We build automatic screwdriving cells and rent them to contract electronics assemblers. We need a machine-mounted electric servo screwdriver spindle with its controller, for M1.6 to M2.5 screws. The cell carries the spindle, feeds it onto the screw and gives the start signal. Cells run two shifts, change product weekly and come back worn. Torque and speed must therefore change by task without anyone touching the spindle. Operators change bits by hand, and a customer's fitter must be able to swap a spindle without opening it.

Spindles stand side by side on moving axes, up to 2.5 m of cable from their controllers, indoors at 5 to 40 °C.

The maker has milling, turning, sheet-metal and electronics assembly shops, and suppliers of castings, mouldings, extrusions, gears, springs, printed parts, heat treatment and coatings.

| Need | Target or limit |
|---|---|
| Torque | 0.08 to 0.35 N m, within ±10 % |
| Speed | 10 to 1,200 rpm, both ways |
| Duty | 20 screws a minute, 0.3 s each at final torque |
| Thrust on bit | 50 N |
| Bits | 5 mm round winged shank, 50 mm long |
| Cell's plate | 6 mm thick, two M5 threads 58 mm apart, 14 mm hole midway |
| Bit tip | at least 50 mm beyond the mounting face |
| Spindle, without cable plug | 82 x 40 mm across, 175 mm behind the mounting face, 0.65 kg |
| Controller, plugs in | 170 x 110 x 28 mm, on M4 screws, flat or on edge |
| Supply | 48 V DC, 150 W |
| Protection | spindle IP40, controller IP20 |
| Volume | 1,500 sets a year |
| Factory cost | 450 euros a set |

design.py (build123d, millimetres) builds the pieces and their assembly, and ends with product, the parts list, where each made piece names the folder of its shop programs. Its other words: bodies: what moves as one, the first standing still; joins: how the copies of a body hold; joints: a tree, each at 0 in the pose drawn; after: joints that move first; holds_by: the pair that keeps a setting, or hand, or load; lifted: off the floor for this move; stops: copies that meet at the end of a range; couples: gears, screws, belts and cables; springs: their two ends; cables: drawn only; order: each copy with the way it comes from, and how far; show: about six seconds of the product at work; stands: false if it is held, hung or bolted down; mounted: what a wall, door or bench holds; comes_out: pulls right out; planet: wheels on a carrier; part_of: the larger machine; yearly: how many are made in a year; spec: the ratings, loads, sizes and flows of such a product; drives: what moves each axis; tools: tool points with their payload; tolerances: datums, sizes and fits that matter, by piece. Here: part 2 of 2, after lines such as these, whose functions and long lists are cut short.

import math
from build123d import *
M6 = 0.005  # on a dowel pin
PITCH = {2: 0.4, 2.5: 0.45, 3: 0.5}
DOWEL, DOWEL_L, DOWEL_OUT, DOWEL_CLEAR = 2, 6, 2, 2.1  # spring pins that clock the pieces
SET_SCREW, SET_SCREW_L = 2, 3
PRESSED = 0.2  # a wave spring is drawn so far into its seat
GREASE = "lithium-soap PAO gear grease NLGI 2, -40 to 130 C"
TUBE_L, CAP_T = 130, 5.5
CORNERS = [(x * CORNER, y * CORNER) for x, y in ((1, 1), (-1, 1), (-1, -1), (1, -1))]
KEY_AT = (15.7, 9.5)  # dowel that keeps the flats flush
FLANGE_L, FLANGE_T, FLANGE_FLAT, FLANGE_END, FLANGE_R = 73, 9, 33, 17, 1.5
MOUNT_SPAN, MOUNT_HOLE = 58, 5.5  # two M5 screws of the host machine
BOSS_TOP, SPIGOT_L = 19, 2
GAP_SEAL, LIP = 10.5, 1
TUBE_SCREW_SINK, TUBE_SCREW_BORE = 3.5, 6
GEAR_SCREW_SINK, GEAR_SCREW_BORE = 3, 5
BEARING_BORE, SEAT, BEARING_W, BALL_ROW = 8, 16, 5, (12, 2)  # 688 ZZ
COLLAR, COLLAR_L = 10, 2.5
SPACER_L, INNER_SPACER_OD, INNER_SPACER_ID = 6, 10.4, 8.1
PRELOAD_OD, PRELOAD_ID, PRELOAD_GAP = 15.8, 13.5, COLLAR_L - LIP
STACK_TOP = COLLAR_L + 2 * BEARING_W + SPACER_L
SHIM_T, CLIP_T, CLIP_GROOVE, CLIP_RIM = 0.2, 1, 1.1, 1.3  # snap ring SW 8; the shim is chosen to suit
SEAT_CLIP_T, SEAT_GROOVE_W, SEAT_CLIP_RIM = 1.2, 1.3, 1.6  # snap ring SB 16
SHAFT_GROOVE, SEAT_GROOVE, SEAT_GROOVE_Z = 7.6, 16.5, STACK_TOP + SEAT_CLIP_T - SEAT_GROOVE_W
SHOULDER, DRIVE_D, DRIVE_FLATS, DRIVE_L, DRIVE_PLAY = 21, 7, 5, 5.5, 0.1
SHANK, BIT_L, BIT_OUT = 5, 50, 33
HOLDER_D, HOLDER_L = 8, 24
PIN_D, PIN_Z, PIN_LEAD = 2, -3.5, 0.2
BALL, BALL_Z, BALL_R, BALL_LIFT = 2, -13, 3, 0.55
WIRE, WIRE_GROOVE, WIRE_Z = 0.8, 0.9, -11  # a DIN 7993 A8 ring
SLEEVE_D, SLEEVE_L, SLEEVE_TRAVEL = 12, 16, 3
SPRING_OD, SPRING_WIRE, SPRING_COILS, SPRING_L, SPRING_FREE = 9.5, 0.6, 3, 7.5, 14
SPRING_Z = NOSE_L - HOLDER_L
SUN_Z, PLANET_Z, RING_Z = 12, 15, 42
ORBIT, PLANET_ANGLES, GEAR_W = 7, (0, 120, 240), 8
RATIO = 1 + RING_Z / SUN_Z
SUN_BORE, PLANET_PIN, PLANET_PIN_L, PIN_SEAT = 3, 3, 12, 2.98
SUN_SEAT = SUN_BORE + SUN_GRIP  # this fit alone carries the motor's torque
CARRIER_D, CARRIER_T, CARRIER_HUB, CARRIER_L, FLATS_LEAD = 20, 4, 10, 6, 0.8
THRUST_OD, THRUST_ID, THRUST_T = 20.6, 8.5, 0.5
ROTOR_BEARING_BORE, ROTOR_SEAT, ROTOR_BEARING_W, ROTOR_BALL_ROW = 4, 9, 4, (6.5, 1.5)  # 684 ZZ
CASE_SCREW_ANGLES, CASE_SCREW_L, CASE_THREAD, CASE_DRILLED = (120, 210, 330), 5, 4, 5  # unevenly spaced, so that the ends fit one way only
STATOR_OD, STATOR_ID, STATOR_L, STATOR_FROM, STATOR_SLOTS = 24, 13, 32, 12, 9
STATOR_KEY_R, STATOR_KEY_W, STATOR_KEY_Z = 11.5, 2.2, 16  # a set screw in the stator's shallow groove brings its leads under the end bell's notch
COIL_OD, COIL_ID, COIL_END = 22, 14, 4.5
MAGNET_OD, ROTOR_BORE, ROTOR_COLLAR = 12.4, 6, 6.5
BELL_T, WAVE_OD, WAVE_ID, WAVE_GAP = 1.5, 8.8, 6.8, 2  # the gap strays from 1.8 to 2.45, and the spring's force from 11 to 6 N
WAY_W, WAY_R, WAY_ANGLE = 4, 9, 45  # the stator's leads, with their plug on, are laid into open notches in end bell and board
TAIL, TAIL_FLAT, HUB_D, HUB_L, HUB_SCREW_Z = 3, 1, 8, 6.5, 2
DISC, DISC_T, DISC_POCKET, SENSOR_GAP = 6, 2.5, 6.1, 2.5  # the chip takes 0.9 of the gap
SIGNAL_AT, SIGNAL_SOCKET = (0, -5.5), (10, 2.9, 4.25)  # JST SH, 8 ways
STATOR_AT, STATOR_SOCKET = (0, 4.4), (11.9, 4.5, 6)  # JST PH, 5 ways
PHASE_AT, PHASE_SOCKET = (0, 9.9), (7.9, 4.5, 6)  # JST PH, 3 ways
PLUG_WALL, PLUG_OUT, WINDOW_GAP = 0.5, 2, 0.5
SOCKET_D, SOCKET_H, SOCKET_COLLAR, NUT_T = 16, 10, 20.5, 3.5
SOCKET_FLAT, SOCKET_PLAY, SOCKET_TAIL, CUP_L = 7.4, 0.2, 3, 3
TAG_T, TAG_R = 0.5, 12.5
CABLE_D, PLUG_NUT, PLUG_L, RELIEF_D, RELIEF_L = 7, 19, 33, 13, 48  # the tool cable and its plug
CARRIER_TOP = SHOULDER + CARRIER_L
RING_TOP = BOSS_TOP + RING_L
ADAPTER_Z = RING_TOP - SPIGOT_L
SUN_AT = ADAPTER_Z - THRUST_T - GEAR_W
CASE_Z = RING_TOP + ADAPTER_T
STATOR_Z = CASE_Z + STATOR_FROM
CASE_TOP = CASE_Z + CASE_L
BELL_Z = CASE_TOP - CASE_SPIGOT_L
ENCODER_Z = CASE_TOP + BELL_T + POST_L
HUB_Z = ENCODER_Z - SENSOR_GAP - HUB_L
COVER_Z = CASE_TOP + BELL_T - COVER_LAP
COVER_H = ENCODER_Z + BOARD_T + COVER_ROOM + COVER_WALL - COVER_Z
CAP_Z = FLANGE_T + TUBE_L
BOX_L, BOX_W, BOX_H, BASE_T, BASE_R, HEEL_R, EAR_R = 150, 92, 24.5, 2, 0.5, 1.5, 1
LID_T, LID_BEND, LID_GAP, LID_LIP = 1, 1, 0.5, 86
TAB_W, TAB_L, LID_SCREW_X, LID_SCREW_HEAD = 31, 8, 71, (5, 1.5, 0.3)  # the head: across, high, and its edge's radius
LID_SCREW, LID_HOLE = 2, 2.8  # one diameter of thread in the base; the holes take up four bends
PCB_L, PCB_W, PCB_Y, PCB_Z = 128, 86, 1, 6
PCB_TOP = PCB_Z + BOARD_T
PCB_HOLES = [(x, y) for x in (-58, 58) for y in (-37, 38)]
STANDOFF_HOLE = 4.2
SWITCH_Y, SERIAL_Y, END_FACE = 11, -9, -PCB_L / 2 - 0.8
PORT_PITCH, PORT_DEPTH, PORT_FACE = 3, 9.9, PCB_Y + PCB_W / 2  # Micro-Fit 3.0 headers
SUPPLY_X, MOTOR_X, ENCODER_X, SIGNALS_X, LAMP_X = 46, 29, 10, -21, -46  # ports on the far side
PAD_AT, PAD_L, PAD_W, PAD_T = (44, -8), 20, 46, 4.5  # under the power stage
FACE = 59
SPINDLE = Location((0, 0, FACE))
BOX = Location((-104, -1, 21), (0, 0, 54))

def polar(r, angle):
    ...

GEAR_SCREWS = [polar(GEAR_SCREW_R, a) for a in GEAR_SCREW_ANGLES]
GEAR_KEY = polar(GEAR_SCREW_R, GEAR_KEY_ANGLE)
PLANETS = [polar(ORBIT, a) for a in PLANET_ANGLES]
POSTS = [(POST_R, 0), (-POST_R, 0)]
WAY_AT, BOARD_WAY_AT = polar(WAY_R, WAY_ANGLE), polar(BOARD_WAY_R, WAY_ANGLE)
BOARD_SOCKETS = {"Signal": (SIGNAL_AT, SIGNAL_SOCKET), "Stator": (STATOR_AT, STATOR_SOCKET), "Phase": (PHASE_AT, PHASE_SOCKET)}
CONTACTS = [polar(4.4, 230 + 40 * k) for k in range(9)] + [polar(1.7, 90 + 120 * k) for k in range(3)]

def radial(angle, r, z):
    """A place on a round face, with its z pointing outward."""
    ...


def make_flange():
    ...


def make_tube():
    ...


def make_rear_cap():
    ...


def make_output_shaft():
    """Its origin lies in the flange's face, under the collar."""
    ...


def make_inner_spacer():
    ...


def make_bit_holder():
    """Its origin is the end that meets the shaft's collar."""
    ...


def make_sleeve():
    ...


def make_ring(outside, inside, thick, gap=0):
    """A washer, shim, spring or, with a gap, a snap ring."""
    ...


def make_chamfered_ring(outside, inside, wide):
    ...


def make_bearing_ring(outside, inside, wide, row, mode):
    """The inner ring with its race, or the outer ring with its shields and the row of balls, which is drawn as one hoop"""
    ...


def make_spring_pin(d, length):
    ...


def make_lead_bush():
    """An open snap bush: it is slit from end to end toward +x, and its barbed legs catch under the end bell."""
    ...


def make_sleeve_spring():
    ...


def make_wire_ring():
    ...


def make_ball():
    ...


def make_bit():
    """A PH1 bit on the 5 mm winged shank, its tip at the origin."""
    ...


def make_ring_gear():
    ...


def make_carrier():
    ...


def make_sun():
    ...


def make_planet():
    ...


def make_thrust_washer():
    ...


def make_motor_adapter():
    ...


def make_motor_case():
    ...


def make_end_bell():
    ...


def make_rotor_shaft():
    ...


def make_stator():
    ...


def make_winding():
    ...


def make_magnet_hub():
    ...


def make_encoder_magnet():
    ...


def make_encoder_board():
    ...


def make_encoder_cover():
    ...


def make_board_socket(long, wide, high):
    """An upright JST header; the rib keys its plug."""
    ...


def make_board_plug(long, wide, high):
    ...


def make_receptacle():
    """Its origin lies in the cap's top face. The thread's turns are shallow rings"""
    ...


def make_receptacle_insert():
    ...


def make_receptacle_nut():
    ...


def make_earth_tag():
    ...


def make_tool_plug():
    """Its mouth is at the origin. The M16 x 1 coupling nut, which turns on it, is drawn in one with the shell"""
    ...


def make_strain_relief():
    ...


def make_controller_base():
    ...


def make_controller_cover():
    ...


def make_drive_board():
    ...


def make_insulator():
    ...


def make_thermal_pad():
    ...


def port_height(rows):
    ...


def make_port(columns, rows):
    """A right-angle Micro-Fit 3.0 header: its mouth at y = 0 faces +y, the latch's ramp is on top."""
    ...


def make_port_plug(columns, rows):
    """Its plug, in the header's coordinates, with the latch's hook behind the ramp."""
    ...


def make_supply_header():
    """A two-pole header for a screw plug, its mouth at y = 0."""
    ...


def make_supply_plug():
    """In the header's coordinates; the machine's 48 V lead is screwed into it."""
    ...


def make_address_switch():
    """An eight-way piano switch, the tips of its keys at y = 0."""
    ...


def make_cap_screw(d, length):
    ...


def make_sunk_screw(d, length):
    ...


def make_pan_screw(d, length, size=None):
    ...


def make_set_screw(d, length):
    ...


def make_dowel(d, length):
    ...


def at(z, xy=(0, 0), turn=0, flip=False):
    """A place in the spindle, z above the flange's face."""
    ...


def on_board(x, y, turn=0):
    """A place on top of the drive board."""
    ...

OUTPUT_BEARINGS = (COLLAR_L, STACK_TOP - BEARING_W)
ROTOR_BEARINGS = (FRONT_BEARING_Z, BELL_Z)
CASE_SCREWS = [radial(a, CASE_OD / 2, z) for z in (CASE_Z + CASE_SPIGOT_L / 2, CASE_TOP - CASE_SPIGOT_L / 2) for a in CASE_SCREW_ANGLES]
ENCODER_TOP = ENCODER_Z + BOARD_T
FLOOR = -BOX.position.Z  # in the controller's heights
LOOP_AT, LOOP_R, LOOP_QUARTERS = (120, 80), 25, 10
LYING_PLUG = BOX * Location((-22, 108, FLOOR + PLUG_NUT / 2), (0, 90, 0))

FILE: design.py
if __name__ == "__main__":
    dowel, planet_pin, planet, ball = make_spring_pin(DOWEL, DOWEL_L), make_dowel(PLANET_PIN + M6, PLANET_PIN_L), make_planet(), make_ball()
    tube_screw, gear_screw, cap_screw, case_screw = make_cap_screw(3, 12), make_cap_screw(2.5, 40), make_sunk_screw(2.5, 12), make_sunk_screw(2, CASE_SCREW_L)
    encoder_screw, board_screw, lid_screw = make_pan_screw(2, 10), make_pan_screw(3, 6), make_pan_screw(LID_SCREW, LID_T + BASE_T, LID_SCREW_HEAD)
    output_outer, output_inner = make_bearing_ring(SEAT, 11, BEARING_W, BALL_ROW, Mode.ADD), make_bearing_ring(10.6, BEARING_BORE, BEARING_W, BALL_ROW, Mode.SUBTRACT)
    rotor_outer = make_bearing_ring(ROTOR_SEAT, 6, ROTOR_BEARING_W, ROTOR_BALL_ROW, Mode.ADD)
    rotor_inner = make_bearing_ring(5.6, ROTOR_BEARING_BORE, ROTOR_BEARING_W, ROTOR_BALL_ROW, Mode.SUBTRACT)
    standoff, set_screw = make_ring(STANDOFF_HOLE, 3, PCB_Z), make_set_screw(SET_SCREW, SET_SCREW_L)
    assembly = Compound(children=[
        at(0) * make_flange(),  # Flange-1
        at(FLANGE_T) * make_tube(),  # Tube-1
        at(CAP_Z) * make_rear_cap(),  # Rear cap-1
        *[at(TUBE_SCREW_SINK, xy, flip=True) * tube_screw for xy in CORNERS],  # Tube screw
        *[at(CAP_Z + CAP_T, xy) * cap_screw for xy in CORNERS],  # Cap screw
        *[at(GEAR_SCREW_SINK, xy, flip=True) * gear_screw for xy in GEAR_SCREWS],  # Gearbox screw
        *[at(z + DOWEL_OUT - DOWEL_L, xy) * dowel for z, xy in ((FLANGE_T, KEY_AT), (BOSS_TOP, GEAR_KEY))],  # Dowel
        *[at(z - DOWEL_OUT, xy) * dowel for z, xy in ((RING_TOP, GEAR_KEY), (CAP_Z, KEY_AT))],  # Dowel
        at(0) * make_output_shaft(),  # Output shaft-1
        *[at(z) * output_outer for z in OUTPUT_BEARINGS],  # Output bearing outer ring
        *[at(z) * output_inner for z in OUTPUT_BEARINGS],  # Output bearing inner ring
        at(COLLAR_L + BEARING_W) * make_inner_spacer(),  # Inner spacer-1
        at(LIP - PRESSED) * make_ring(PRELOAD_OD, PRELOAD_ID, PRELOAD_GAP + PRESSED),  # Preload spring-1
        at(STACK_TOP) * make_ring(INNER_SPACER_OD, INNER_SPACER_ID, SHIM_T),  # Shim-1
        at(STACK_TOP + SHIM_T) * make_ring(SHAFT_GROOVE + 2 * CLIP_RIM, SHAFT_GROOVE, CLIP_T, 1.5),  # Shaft circlip-1
        at(STACK_TOP) * make_ring(SEAT_GROOVE, SEAT_GROOVE - 2 * SEAT_CLIP_RIM, SEAT_CLIP_T, 4),  # Bore circlip-1
        at(0) * make_bit_holder(),  # Bit holder-1
        SPINDLE * radial(90, -HOLDER_D / 2, PIN_Z) * make_spring_pin(PIN_D, HOLDER_D),  # Cross pin-1
        at(WIRE_Z + 0.05, turn=50) * make_wire_ring(),  # Wire ring-1
        *[at(BALL_Z, (0, y)) * ball for y in (BALL_R, -BALL_R)],  # Lock ball
        at(-HOLDER_L) * make_sleeve(),  # Sleeve-1
        at(SPRING_Z) * make_sleeve_spring(),  # Sleeve spring-1
        at(-HOLDER_L - BIT_OUT) * make_bit(),  # Bit-1
        at(BOSS_TOP) * make_ring_gear(),  # Ring gear-1
        at(SHOULDER) * make_carrier(),  # Carrier-1
        *[at(CARRIER_TOP - CARRIER_T, xy) * planet_pin for xy in PLANETS],  # Planet pin
        *[at(CARRIER_TOP + 0.1, xy, a) * planet for xy, a in zip(PLANETS, PLANET_ANGLES)],  # Planet
        at(SUN_AT) * make_sun(),  # Sun-1
        at(ADAPTER_Z - THRUST_T) * make_thrust_washer(),  # Thrust washer-1
        at(ADAPTER_Z) * make_motor_adapter(),  # Motor adapter-1
        at(CASE_Z) * make_motor_case(),  # Motor case-1
        at(BELL_Z) * make_end_bell(),  # End bell-1
        at(CASE_TOP + BELL_T, WAY_AT, WAY_ANGLE) * make_lead_bush(),  # Lead bush-1
        *[SPINDLE * place * case_screw for place in CASE_SCREWS],  # Case screw
        SPINDLE * radial(0, STATOR_KEY_R + SET_SCREW_L, STATOR_Z + STATOR_KEY_Z) * set_screw,  # Set screw-1
        SPINDLE * radial(270, TAIL_FLAT + SET_SCREW_L, HUB_Z + HUB_SCREW_Z) * set_screw,  # Set screw-2
        at(STATOR_Z) * make_stator(),  # Stator-1
        at(STATOR_Z) * make_winding(),  # Stator winding-1
        at(STATOR_Z) * make_chamfered_ring(MAGNET_OD, ROTOR_BORE, STATOR_L),  # Rotor magnets-1
        at(SUN_AT) * make_rotor_shaft(),  # Rotor shaft-1
        *[at(z) * rotor_outer for z in ROTOR_BEARINGS],  # Rotor bearing outer ring
        *[at(z) * rotor_inner for z in ROTOR_BEARINGS],  # Rotor bearing inner ring
        at(BELL_Z + ROTOR_BEARING_W) * make_ring(WAVE_OD, WAVE_ID, WAVE_GAP + PRESSED),  # Wave washer-1
        at(HUB_Z) * make_magnet_hub(),  # Magnet hub-1
        at(HUB_Z + HUB_L - DISC_T) * make_encoder_magnet(),  # Encoder magnet-1
        at(ENCODER_Z) * make_encoder_board(),  # Encoder board-1
        at(COVER_Z) * make_encoder_cover(),  # Encoder cover-1
        *[at(COVER_Z + COVER_H, xy) * encoder_screw for xy in POSTS],  # Encoder screw
        at(ENCODER_TOP, SIGNAL_AT) * make_board_socket(*SIGNAL_SOCKET),  # Signal socket-1
        at(ENCODER_TOP, SIGNAL_AT) * make_board_plug(*SIGNAL_SOCKET),  # Signal plug-1
        at(ENCODER_TOP, STATOR_AT) * make_board_socket(*STATOR_SOCKET),  # Stator socket-1
        at(ENCODER_TOP, STATOR_AT) * make_board_plug(*STATOR_SOCKET),  # Stator plug-1
        at(ENCODER_TOP, PHASE_AT) * make_board_socket(*PHASE_SOCKET),  # Phase socket-1
        at(ENCODER_TOP, PHASE_AT) * make_board_plug(*PHASE_SOCKET),  # Phase plug-1
        at(CAP_Z + CAP_T) * make_receptacle(),  # Receptacle-1
        at(CAP_Z + CAP_T) * make_receptacle_insert(),  # Receptacle insert-1
        at(CAP_Z) * make_earth_tag(),  # Earth tag-1
        at(CAP_Z + CAP_T) * make_receptacle_nut(),  # Receptacle nut-1
        BOX * make_controller_base(),  # Controller base-1
        BOX * make_controller_cover(),  # Controller cover-1
        *[BOX * Location((x, 0, BASE_T + LID_T)) * lid_screw for x in (-LID_SCREW_X, LID_SCREW_X)],  # Cover screw
        *[BOX * Location(xy) * standoff for xy in PCB_HOLES],  # Standoff
        BOX * Location((0, 0, BASE_T)) * make_insulator(),  # Insulator-1
        BOX * Location((*PAD_AT, BASE_T)) * make_thermal_pad(),  # Thermal pad-1
        BOX * Location((0, 0, PCB_Z)) * make_drive_board(),  # Drive board-1
        *[on_board(*xy) * board_screw for xy in PCB_HOLES],  # Board screw
        on_board(END_FACE, SWITCH_Y, 90) * make_address_switch(),  # Address switch-1
        on_board(END_FACE, SERIAL_Y, 90) * make_port(4, 1),  # Serial header-1
        on_board(SUPPLY_X, PORT_FACE) * make_supply_header(),  # Supply header-1
        on_board(MOTOR_X, PORT_FACE) * make_port(2, 2),  # Motor header-1
        on_board(ENCODER_X, PORT_FACE) * make_port(4, 2),  # Encoder header-1
        on_board(SIGNALS_X, PORT_FACE) * make_port(10, 2),  # Signal header-1
        on_board(SUPPLY_X, PORT_FACE) * make_supply_plug(),  # Supply plug-1
        on_board(MOTOR_X, PORT_FACE) * make_port_plug(2, 2),  # Motor plug-1
        on_board(ENCODER_X, PORT_FACE) * make_port_plug(4, 2),  # Encoder plug-1
        LYING_PLUG * make_tool_plug(),  # Tool plug-1
        LYING_PLUG * Location((0, 0, PLUG_L)) * make_strain_relief(),  # Strain relief-1
    ])


# ======== Cables

def copies(name, *numbers):
    return [f"{name}-{k}" for k in numbers]


def spindle_point(xy, z, way):
    return ["frame", [*xy, FACE + z], list(way)]


def box_point(xyz, way):
    return ["frame", list((BOX * Location(xyz)).position), list((Location((0, 0, 0), BOX.orientation) * Location(way)).position)]


def arch(start, end, z, high, aside=0):
    """The crown of a wire's bow between two upright ends."""
    return spindle_point(((start[0] + end[0]) / 2, (start[1] + end[1]) / 2 + aside), z + high, (end[0] - start[0], end[1] - start[1], 0))


def stator_lead(k, colour, d, place, high, aside):
    """From the winding, through the notches in end bell and board, and in a bow of slack down into the stator plug."""
    lower, upper = ((x + polar(r, 72 * place)[0], y + polar(r, 72 * place)[1]) for (x, y), r in ((WAY_AT, 0.85), (BOARD_WAY_AT, 1.4)))
    end = (4 - 2 * k, STATOR_AT[1])
    rising = [(lower, STATOR_Z + STATOR_L + COIL_END), (lower, CASE_TOP + BELL_T + 1), (upper, ENCODER_Z), (upper, POWER_PLUGS_Z)]
    return {"d": d, "finish": f"{colour} plastic", "through": [
        *[spindle_point(xy, z, (0, 0, 1)) for xy, z in rising], arch(upper, end, POWER_PLUGS_Z, high, aside), spindle_point(end, POWER_PLUGS_Z, (0, 0, -1))]}


def harness_wire(d, colour, start, z, cup, r, drop, first, last):
    """From a plug on the encoder board to a solder cup, by a loop of slack that lets the receptacle lift 25 mm."""
    count = max(2, math.ceil(abs(last - first) / 75))
    angles = [first + (last - first) * k / count for k in range(count + 1)]
    loop = [spindle_point(polar(r, a), CUPS_Z - drop, (*polar(1, a + math.copysign(90, last - first)), 0)) for a in angles]
    return {"d": d, "finish": f"{colour} plastic", "through": [spindle_point(start, z, (0, 0, 1)), *loop, spindle_point(CONTACTS[cup], CUPS_Z, (0, 0, 1))]}


CUPS_Z = CAP_Z - SOCKET_TAIL - CUP_L
POWER_PLUGS_Z, SIGNAL_PLUG_Z = (ENCODER_TOP + socket[2] + PLUG_OUT for socket in (PHASE_SOCKET, SIGNAL_SOCKET))
POWER_WIRE, SIGNAL_WIRE, TAIL_D, EARTH_CUP = 0.9, 0.6, 4, 3  # AWG 26 for 2 A, and AWG 30
# The thermistor's two leads and, between them, the phases: each one's place in the bundle, and its bow's height and lean
LEADS = [("white", SIGNAL_WIRE, 0, 8.5, -1), ("red", POWER_WIRE, 1, 4, 0), ("yellow", POWER_WIRE, 4, 4.5, -0.5), ("black", POWER_WIRE, 2, 5.5, 1), ("white", SIGNAL_WIRE, 3, 3.5, 2)]
# Each wire's cup, and its loop's radius, depth under the cups, and first and last angle; the signals are supply, clock, angle and thermistor, in pairs
PHASES = {"red": (2, 15, 7.5, 210, 230), "yellow": (4, 15, 6, 200, 280), "black": (5, 12.5, 9, 260, 330)}
SIGNALS = {"red": (6, 9, 9, 130, -80), "black": (11, 14, 1, 230, 120), "green": (1, 13, 2.5, 60, -20), "white": (0, 13.5, 3.5, 40, 170),
           "blue": (7, 15, 4.5, 10, 50), "grey": (10, 14, 12, 40, 140), "orange": (8, 15, 11.5, 20, 130), "brown": (9, 15, 2.5, 270, 170)}
stator_leads = [stator_lead(k, *lead) for k, lead in enumerate(LEADS)]
phase_wires = [harness_wire(POWER_WIRE, colour, (2 - 2 * k, PHASE_AT[1]), POWER_PLUGS_Z, *way) for k, (colour, way) in enumerate(PHASES.items())]
signal_wires = [harness_wire(SIGNAL_WIRE, colour, (k - 3.5, SIGNAL_AT[1]), SIGNAL_PLUG_Z, *way) for k, (colour, way) in enumerate(SIGNALS.items())]
earth_wire = {"d": POWER_WIRE, "finish": "green plastic", "through": [
    spindle_point((TAG_R, 0), CUPS_Z, (0, 0, -1)), arch((TAG_R, 0), CONTACTS[EARTH_CUP], CUPS_Z, -4), spindle_point(CONTACTS[EARTH_CUP], CUPS_Z, (0, 0, 1))]}
FORK = ((54, 74, 5), (1, -0.15, -0.2))  # where the motor and encoder tails join
tails = [{"d": TAIL_D, "finish": "black rubber", "through": [box_point((x, PORT_FACE + 9, PCB_TOP + port_height(2) / 2), (0, 1, 0)), box_point(*FORK)]} for x in (MOTOR_X, ENCODER_X)]


def coil_point(quarter):
    angle, r = 90 * (quarter - 1), LOOP_R + (CABLE_D + 0.5) * quarter / 4
    x, y = polar(r, angle)
    return box_point((LOOP_AT[0] + x, LOOP_AT[1] + y, FLOOR + CABLE_D / 2 + 4 * max(3 - quarter, 0)), (*polar(1, angle + 90), 0))


tool_cable = {"d": CABLE_D, "finish": "black rubber", "through": [  # 3 m long in use; drawn 0.7 m long, which reaches the receptacle
    box_point(*FORK), *[coil_point(quarter) for quarter in range(LOOP_QUARTERS + 1)],
    ["frame", list((LYING_PLUG * Location((0, 0, PLUG_L + RELIEF_L))).position), box_point((0, 0, 0), (-1, 0, 0))[2]]]}

BLUE, AXIS, CENTRE = "#2a50b0", [0, 0, 1], [0, 0, FACE]
MOTOR = "frameless brushless servo motor 24 x 32, 48 V 50 W, 0.06 N m/A, 6 ohm, 5400 rpm, with a 10k thermistor in its winding"
RECEPTACLE = "rear-mounted panel receptacle M16 x 1, 12 contacts, 3 A"
TOOL_PLUG = "cable plug M16 x 1, 12 contacts, 3 A, with strain relief"
ALUMINIUM, ALLOY_STEEL, GEAR_STEEL, FREE_STEEL = "aluminium 6061-T6", "alloy steel 42CrMo4", "case-hardening steel 16MnCr5", "free-cutting steel 11SMnPb30"


def made(name, material, finish, **more):
    return {name: {"folder": name.lower().replace(" ", "_"), "material": material, "finish": finish, **more}}


def bought(name, what, finish, material, grams, **more):
    return {name: {"bought": what, "finish": finish, "material": material, "grams": grams, **more}}


def put(names, way, travel, **more):
    return {"put": names if isinstance(names, list) else [names], "from": list(way), "travel": travel, **more}


ABOVE, BELOW = (0, 0, 1), (0, 0, -1)
BEHIND = box_point((0, 0, 0), (0, 1, 0))[2]
case_screws = lambda first: [put(f"Case screw-{first + k}", (*polar(1, a), 0), 10) for k, a in enumerate(CASE_SCREW_ANGLES)]
bearing = lambda which, k: [f"{which} bearing outer ring-{k}", f"{which} bearing inner ring-{k}"]
HEADERS = ["Address switch-1", "Serial header-1", "Supply header-1", "Motor header-1", "Encoder header-1", "Signal header-1"]

product = {
    "name": "Machine-mounted servo screwdriver spindle with controller",
    "yearly": 1500,
    "pieces": {
        **made("Flange", ALUMINIUM, f"{BLUE} anodised aluminium"),
        **made("Tube", "aluminium 6063-T6", f"{BLUE} anodised aluminium"),
        **made("Rear cap", ALUMINIUM, f"{BLUE} anodised aluminium"),
        **made("Output shaft", ALLOY_STEEL, "steel"),
        **made("Inner spacer", FREE_STEEL, "steel"),
        **made("Bit holder", ALLOY_STEEL, "nickel"),
        **made("Sleeve", FREE_STEEL, "nickel"),
        **made("Sleeve spring", "spring steel", "steel"),
        **made("Ring gear", GEAR_STEEL, "steel"),
        **made("Carrier", ALLOY_STEEL, "steel"),
        **made("Planet", GEAR_STEEL, "steel"),
        **made("Sun", GEAR_STEEL, "steel"),
        **made("Thrust washer", "spring steel", "steel"),
        **made("Motor adapter", ALUMINIUM, "aluminium"),
        **made("Motor case", ALUMINIUM, "aluminium"),
        **made("End bell", ALUMINIUM, "aluminium"),
        **made("Rotor shaft", ALLOY_STEEL, "steel"),
        **made("Magnet hub", "brass C360", "brass"),
        **made("Encoder board", "FR4", "green plastic"),
        **made("Encoder cover", "PA6-GF30", "black plastic"),
        **made("Controller base", "aluminium 6063-T6", f"{BLUE} paint"),
        **made("Controller cover", "steel DC01", f"{BLUE} paint"),
        **made("Drive board", "FR4", "green plastic"),
        **made("Insulator", "PET", "white plastic"),
        **made("Thermal pad", "silicone", "grey rubber"),
        # The spindle's screws and the receptacle's nut are set in medium-strength thread locker, which the joins leave out
        "Tube screw": {"bought": "ISO4762 M3x12"},
        "Gearbox screw": {"bought": "ISO4762 M2.5x40"},
        "Cap screw": {"bought": "ISO10642 M2.5x12"},
        "Case screw": {"bought": "ISO10642 M2x5"},
        "Set screw": {"bought": "ISO4026 M2x3"},  # stainless, which leaves the encoder's field alone
        "Encoder screw": {"bought": "ISO7045 M2x10"},
        "Board screw": {"bought": "ISO7045 M3x6"},
        **bought("Cover screw", "cross-recess screw M2 x 3 with a 5 mm cheese head", "blackened steel", "steel 4.8", 0.28,
                 threads=[{"male": True, "d": LID_SCREW, "pitch": PITCH[LID_SCREW], "from": [0, 0, 0], "to": [0, 0, -LID_T - BASE_T]}]),
        "Standoff": {"bought": "STANDOFF M3x6"},
        "Lock ball": {"bought": "BALL 2"},
        "Encoder magnet": {"bought": "MAGNET 6x2.5"},  # magnetised across its diameter
        "Output bearing outer ring": {"bought": "BEARING 688"},
        "Output bearing inner ring": {"bought": "BEARING 688"},
        "Rotor bearing outer ring": {"bought": "BEARING 684"},
        "Rotor bearing inner ring": {"bought": "BEARING 684"},
        **bought("Planet pin", "hardened dowel pin ISO 8734 3 x 12", "steel", "bearing steel 100Cr6", 0.66),
        **bought("Lead bush", "open nylon snap bush, bore 3, for a 4 mm hole 7.5 long", "white plastic", "PA6", 0.07),
        **bought("Dowel", "spring pin ISO 8752 2 x 6", "steel", "spring steel", 0.09),
        **bought("Cross pin", "spring pin ISO 8752 2 x 8", "steel", "spring steel", 0.13),
        **bought("Shim", "shim ring 8 x 10.4 x 0.2", "steel", "spring steel", 0.05),
        **bought("Shaft circlip", "snap ring SW 8 for shafts", "blackened steel", "spring steel", 0.3, flexible=True),
        **bought("Bore circlip", "snap ring SB 16 for bores", "blackened steel", "spring steel", 0.45, flexible=True),
        **bought("Wire ring", "round wire snap ring DIN 7993 A8", "steel", "spring steel", 0.1, flexible=True),
        # These two are wound from flat wire in several wavy turns, and are drawn as plain rings
        **bought("Wave washer", "multi-turn wave spring 6.8 x 8.8, free height 3.2, 8 N/mm", "steel", "spring steel", 0.1, flexible=True),
        **bought("Preload spring", "multi-turn wave spring 13.5 x 15.8, free height 3.2, 30 N at 1.5", "steel", "spring steel", 0.3, flexible=True),
        **bought("Bit", "screwdriver bit PH1, 5 mm winged shank, 50 long", "chrome", "tool steel", 7.3),
        **bought("Stator", MOTOR, "grey steel", "electrical steel M270-35A", 52),
        **bought("Stator winding", MOTOR, "copper", "copper", 30),
        **bought("Rotor magnets", MOTOR, "nickel", "neodymium", 22),
        **bought("Signal socket", "header JST SH, 8 ways, 1 A", "white plastic", "PA6", 0.2),
        **bought("Signal plug", "plug JST SH, 8 ways, 1 A", "white plastic", "PA6", 0.2),
        **bought("Stator socket", "header JST PH, 5 ways, 2 A", "white plastic", "PA6", 0.3),
        **bought("Stator plug", "plug JST PH, 5 ways, 2 A", "white plastic", "PA6", 0.3),
        **bought("Phase socket", "header JST PH, 3 ways, 2 A", "white plastic", "PA6", 0.2),
        **bought("Phase plug", "plug JST PH, 3 ways, 2 A", "white plastic", "PA6", 0.2),
        **bought("Receptacle", RECEPTACLE, "chrome", "brass", 14,
                 threads=[{"male": True, "d": SOCKET_D, "pitch": 1, "from": [0, 0, -2], "to": [0, 0, SOCKET_H]}]),  # it takes the nut, and above that the tool plug
        **bought("Receptacle insert", RECEPTACLE, "black plastic", "PBT-GF30", 3.5),
        **bought("Receptacle nut", "round panel nut M16 x 1", "chrome", "brass", 3.8,
                 threads=[{"male": False, "d": SOCKET_D, "pitch": 1, "from": [0, 0, NUT_T], "to": [0, 0, 0]}]),
        **bought("Earth tag", "solder tag for M16", "tin", "brass", 0.7),
        **bought("Address switch", "piano DIP switch, 8 ways", "#2b2b2b plastic", "PBT-GF30", 2.5),
        **bought("Serial header", "header Micro-Fit 3.0, 1 x 4, 5 A", "black plastic", "PA6", 1.2),
        **bought("Supply header", "terminal header MC 1.5, 3.81 mm, 2 poles, 8 A", "green plastic", "PA6", 0.7),
        **bought("Supply plug", "screw terminal plug MC 1.5, 3.81 mm, 2 poles, 8 A", "green plastic", "PA6", 1.5),
        **bought("Motor header", "header Micro-Fit 3.0, 2 x 2, 5 A", "black plastic", "PA6", 1.1),
        **bought("Encoder header", "header Micro-Fit 3.0, 2 x 4, 5 A", "black plastic", "PA6", 1.9),
        **bought("Signal header", "header Micro-Fit 3.0, 2 x 10, 5 A", "black plastic", "PA6", 4.2),
        **bought("Motor plug", "plug Micro-Fit 3.0, 2 x 2, 5 A", "black plastic", "PA6", 1),
        **bought("Encoder plug", "plug Micro-Fit 3.0, 2 x 4, 5 A", "black plastic", "PA6", 1.8),
        **bought("Tool plug", TOOL_PLUG, "chrome", "zinc", 24),
        **bought("Strain relief", TOOL_PLUG, "black rubber", "TPE", 5),
    },
    "bodies": {
        "frame": ["Flange-1"],
        "output": ["Output shaft-1", *copies("Output bearing inner ring", 1, 2), "Inner spacer-1", "Shim-1", "Shaft circlip-1", "Carrier-1", *copies("Planet pin", 1, 2, 3),
                   "Bit holder-1", "Cross pin-1", "Wire ring-1", "Sleeve spring-1"],
        "rotor": ["Rotor shaft-1", "Rotor magnets-1", "Sun-1", *copies("Rotor bearing inner ring", 1, 2), "Magnet hub-1", "Set screw-2", "Encoder magnet-1"],
        **{f"planet {k}": [f"Planet-{k}"] for k in (1, 2, 3)},
        "sleeve": ["Sleeve-1"],
        **{f"ball {k}": [f"Lock ball-{k}"] for k in (1, 2)},
        "bit": ["Bit-1"],
    },
    "joins": [
        *[[dowel, piece, "press"] for dowel, piece in zip(copies("Dowel", 1, 2, 3, 4), ("Flange-1", "Flange-1", "Motor adapter-1", "Rear cap-1"))],
        *[[ring, "Output shaft-1", "press"] for ring in copies("Output bearing inner ring", 1, 2)],
        *[[ring, "Rotor shaft-1", "press"] for ring in copies("Rotor bearing inner ring", 1, 2)],
        *[[pin, "Carrier-1", "press"] for pin in copies("Planet pin", 1, 2, 3)],
        *[[standoff, "Controller base-1", "press"] for standoff in copies("Standoff", 1, 2, 3, 4)],  # self-clinching: their heads sink into the base
        ["Wire ring-1", "Bit holder-1", "snap"], ["Lead bush-1", "End bell-1", "snap"],
        ["Insulator-1", "Controller base-1", "glue"],  # the film is self-adhesive
        ["Shaft circlip-1", "Output shaft-1", "snap"], ["Bore circlip-1", "Flange-1", "snap"],
        ["Sun-1", "Rotor shaft-1", "press"],
        ["Bit holder-1", "Output shaft-1", "glue"],  # retaining compound, which sets after the pin is in
        # Spring pins are 0.3 larger when free, and are drawn as fitted, here and as dowels
        ["Cross pin-1", "Output shaft-1", "press"], ["Cross pin-1", "Bit holder-1", "press"],
        ["Stator-1", "Motor case-1", "glue"], ["Rotor magnets-1", "Rotor shaft-1", "glue"],
        ["Encoder magnet-1", "Magnet hub-1", "glue"], ["Rotor bearing outer ring-1", "Motor adapter-1", "glue"],
        *[[f"{name} socket-1", "Encoder board-1", "solder"] for name in BOARD_SOCKETS],
        # These four plugs hold by their sprung contacts and a friction lock
        *[[f"{name} plug-1", f"{name} socket-1", "press"] for name in BOARD_SOCKETS], ["Supply plug-1", "Supply header-1", "press"],
        *[[header, "Drive board-1", "solder"] for header in HEADERS],
        ["Motor plug-1", "Motor header-1", "snap"], ["Encoder plug-1", "Encoder header-1", "snap"],
    ],
    "joints": [
        {"name": "spindle", "type": "hinge", "on": "frame", "moves": "output", "at": CENTRE, "axis": AXIS},
        {"name": "rotor", "type": "hinge", "on": "frame", "moves": "rotor", "at": [0, 0, FACE + STATOR_Z], "axis": AXIS},
        *[{"name": f"planet {k}", "type": "hinge", "on": "output", "moves": f"planet {k}", "at": [*xy, FACE + CARRIER_TOP + GEAR_W / 2], "axis": AXIS}
          for k, xy in enumerate(PLANETS, 1)],
        {"name": "sleeve", "type": "slide", "on": "output", "moves": "sleeve", "at": [0, 0, FACE + BALL_Z], "axis": list(BELOW), "range": [0, SLEEVE_TRAVEL]},
        *[{"name": f"ball {k}", "type": "slide", "on": "output", "moves": f"ball {k}", "at": [0, way * BALL_R, FACE + BALL_Z], "axis": [0, way, 0],
           "range": [0, BALL_LIFT], "after": {"sleeve": SLEEVE_TRAVEL}} for k, way in ((1, 1), (2, -1))],
        # The machine raises the spindle for a bit change
        {"name": "bit change", "type": "slide", "on": "output", "moves": "bit", "at": [0, 0, FACE + BALL_Z], "axis": list(BELOW), "range": [0, BIT_L - BIT_OUT],
         "after": {"sleeve": SLEEVE_TRAVEL, "ball 1": BALL_LIFT, "ball 2": BALL_LIFT}, "comes_out": True, "lifted": True, "holds_by": ["Lock ball-1", "Bit-1"]},
    ],
    "stops": [{"joint": "sleeve", "at": 0, "between": ["Sleeve-1", "Wire ring-1"]}, {"joint": "sleeve", "at": SLEEVE_TRAVEL, "between": ["Sleeve-1", "Bit holder-1"]}],
    "couples": [
        *[{"follows": f"planet {k}", "drive": "spindle", "ratio": -RING_Z / PLANET_Z, "between": [f"Planet-{k}", "Ring gear-1"], "planet": True} for k in (1, 2, 3)],
        {"follows": "rotor", "drive": "spindle", "ratio": RATIO, "between": ["Sun-1", "Planet-1"], "planet": True},
    ],
    "springs": [{"copy": "Sleeve spring-1", "from": ["output", [0, 0, FACE + SPRING_Z]], "to": ["sleeve", [0, 0, FACE + SPRING_Z + SPRING_L]]}],

    # 1.7 A peak and 0.85 A lasting give 0.102 and 0.051 N m at the motor, times 4.5 and 87 per cent; 60 K warmer, the peak is still 0.37 N m.
    # The peak is for final tightening, at a crawl; reaching 1,200 rpm in 50 ms takes 0.04 N m. The motor's heat leaves through its case, the ring gear and the flange.
    "drives": [{"joint": "spindle", "by": ["Stator-1", "Rotor magnets-1"], "rated": 0.2, "peak": 0.39, "speed": 7200, "brake": False}],
    "tools": [{"on": "Bit-1", "at": [0, 0, FACE - HOLDER_L - BIT_OUT], "payload_kg": 0.005}],
    # Rails: 48 V, 1.8 A at most from the machine's supply, through its stop button's contactor and its own lead, to the supply plug, a slow 2 A fuse
    #   and a soft start. The drive board makes 12 V, 0.5 A for the gates, from that 5 V, 0.5 A for the encoder and buzzer, and 3.3 V, 0.2 A for the logic.
    # Motor, 1.7 A peak: three MOSFET half bridges, motor header, tool cable, receptacle, phase wires, encoder board, stator plug and leads.
    #   A comparator on the bridges' common shunt switches all six MOSFETs off at 2 A.
    # Encoder, 5 V and the SSI pairs for clock and absolute angle: transceiver, encoder header, tool cable, receptacle, signal wires, encoder board.
    # Winding thermistor, one pair: the same way, and on by the stator plug. It corrects the torque for the magnets' warmth, and stops the motor at 100 C.
    # Earth: controller base, standoff, motor header, tool cable, receptacle, earth wire, tag between receptacle and cap.
    # Torque is read from two phase shunts. Start, reverse, reset and task come in at the signal header. There is no brake and no fan.
    "cables": [*stator_leads, *phase_wires, *signal_wires, earth_wire, *tails, tool_cable],
    "order": [
        put("Flange-1", ABOVE, 10),
        put(copies("Dowel", 1, 2), ABOVE, 20),
        put("Preload spring-1", ABOVE, 25),
        {"group": "shaft", "steps": [
            put("Output shaft-1", ABOVE, 10), put(bearing("Output", 1), ABOVE, 30), put("Inner spacer-1", ABOVE, 25),
            put(bearing("Output", 2), ABOVE, 20), put("Shim-1", ABOVE, 15), put("Shaft circlip-1", ABOVE, 15)]},
        put("@shaft", ABOVE, 35),
        put("Bore circlip-1", ABOVE, 15),
        {"group": "carrier", "steps": [put("Carrier-1", ABOVE, 10), put(copies("Planet pin", 1, 2, 3), ABOVE, 10)]},
        put("@carrier", ABOVE, 15),
        put(copies("Planet", 1, 2, 3), ABOVE, 15, grease=f"{GREASE}: on the pins, the carrier's face and the shaft's flats"),
        put("Ring gear-1", ABOVE, 25, grease=f"{GREASE}: 0.8 g in the teeth, a third of the free room"),  # the planets turn into mesh on their pins
        put("Thrust washer-1", ABOVE, 10),
        {"group": "motor", "steps": [
            put("Motor case-1", ABOVE, 10), put(["Stator-1", "Stator winding-1"], ABOVE, 55), put("Set screw-1", (1, 0, 0), 6),
            {"group": "bell", "steps": [put("End bell-1", ABOVE, 10), put("Wave washer-1", BELOW, 12, grease=f"{GREASE}: a film in the seat, which keeps the spring in too")]},
            put("@bell", ABOVE, 15), *case_screws(4), put("Lead bush-1", ABOVE, 20),
            {"group": "rotor", "steps": [
                put("Rotor shaft-1", ABOVE, 10), put("Rotor magnets-1", ABOVE, 55), put(bearing("Rotor", 1), BELOW, 20), put(bearing("Rotor", 2), ABOVE, 15),
                put("Sun-1", BELOW, 12), put("Motor adapter-1", BELOW, 25), put("Dowel-3", BELOW, 10)]},
            # A 6.4 mm mandrel, through the end bell and its wave spring and over the rotor's tail, and the bonded front bearing keep the magnets off the stator's teeth.
            put("@rotor", BELOW, 70), *case_screws(1),
            {"group": "hub", "steps": [put("Magnet hub-1", ABOVE, 10), put("Encoder magnet-1", ABOVE, 10)]},
            put("@hub", ABOVE, 15), put("Set screw-2", (0, -1, 0), 6),
            {"group": "encoder", "steps": [put("Encoder board-1", ABOVE, 10), put([f"{name} socket-1" for name in BOARD_SOCKETS], ABOVE, 10)]},
            # With a direct current in two phases the rotor falls into line, and that angle is written into the sensor as its zero.
            put("@encoder", ABOVE, 10), put("Stator plug-1", ABOVE, 10), put("Encoder cover-1", ABOVE, 25), put(copies("Encoder screw", 1, 2), ABOVE, 15)]},
        put("@motor", ABOVE, 20),  # the output shaft is turned slowly until the sun drops in
        put(copies("Gearbox screw", 1, 2, 3, 4), BELOW, 50),
        put(["Signal plug-1", "Phase plug-1"], ABOVE, 15),  # in the open; the receptacle on their wires then passes through the tube
        put("Tube-1", ABOVE, 120),
        put(copies("Tube screw", 1, 2, 3, 4), BELOW, 20),
        {"group": "cap", "steps": [  # the wires' slack lets the receptacle stand out of the tube for this
            put("Rear cap-1", ABOVE, 10), put("Dowel-4", BELOW, 10), put("Earth tag-1", BELOW, 15), put(["Receptacle-1", "Receptacle insert-1"], BELOW, 25),
            put("Receptacle nut-1", ABOVE, 15)]},
        put("@cap", ABOVE, 15),
        put(copies("Cap screw", 1, 2, 3, 4), ABOVE, 15),
        {"group": "chuck", "steps": [
            put("Bit holder-1", ABOVE, 10), put("Bit-1", BELOW, 20), put("Sleeve spring-1", ABOVE, 30),
            *[put(f"Lock ball-{k}", (0, way, 0), 5, grease=f"{GREASE}: the ball's hole is filled") for k, way in ((1, 1), (2, -1))],
            put("Sleeve-1", ABOVE, 30, grease=f"{GREASE}: on its land and in its mouth"), put("Wire ring-1", ABOVE, 15)]},
        put("@chuck", BELOW, 12),  # the holder turns freely on the stub until the holes line up, and the pin's lead draws them true
        put("Cross pin-1", (0, -1, 0), 12),
        {"group": "controller", "steps": [
            put("Controller base-1", ABOVE, 10), put(copies("Standoff", 1, 2, 3, 4), BELOW, 10), put("Insulator-1", ABOVE, 30), put("Thermal pad-1", ABOVE, 30),
            {"group": "drive", "steps": [put("Drive board-1", ABOVE, 10), put(HEADERS, ABOVE, 10)]},
            put("@drive", ABOVE, 25), put(copies("Board screw", 1, 2, 3, 4), ABOVE, 25),
            put("Controller cover-1", ABOVE, 30), put(copies("Cover screw", 1, 2), ABOVE, 25),
            put(["Supply plug-1", "Motor plug-1", "Encoder plug-1"], BEHIND, 15)]},
        put("@controller", (-1, 0, 0), 50),
        put(["Tool plug-1", "Strain relief-1"], BEHIND, 30),
    ],
    "show": [
        {"move": {"sleeve": SLEEVE_TRAVEL}, "seconds": 0.6}, {"move": {"sleeve": 0}, "seconds": 0.4},
        {"move": {"spindle": 120}, "seconds": 1},  # backward, to find the thread
        {"move": {"spindle": -1680}, "seconds": 2.5, "steady": True},  # run-down
        {"move": {"spindle": -1800}, "seconds": 1.5},  # final tightening
    ],
    "tolerances": {
        "Rotor shaft": {"features": [{"at": [SUN_SEAT / 2, 0, GEAR_W / 2], "size": "js6"}]},
        "Sun": {"features": [{"at": [0, 0, GEAR_W / 2], "size": "H6"}]},
    },
    "stands": False,
    "mounted": ["Flange-1", "Controller base-1"],
    "part_of": "automatic screw-driving machine",
    "spec": {
        "grams": 950,
        "volts": 48, "watts": 150,
        "ip": 40,  # the spindle; the controller, with its open windows, is IP20
        "loads": [{"on": "Bit-1", "newtons": 50, "way": [0, 0, 1], "at": [0, 0, FACE - HOLDER_L - BIT_OUT]}, {"joint": "spindle", "newton_metres": 0.35}],
        "mates": [["Flange-1", f"holes {MOUNT_SPAN}"]],
    },
}
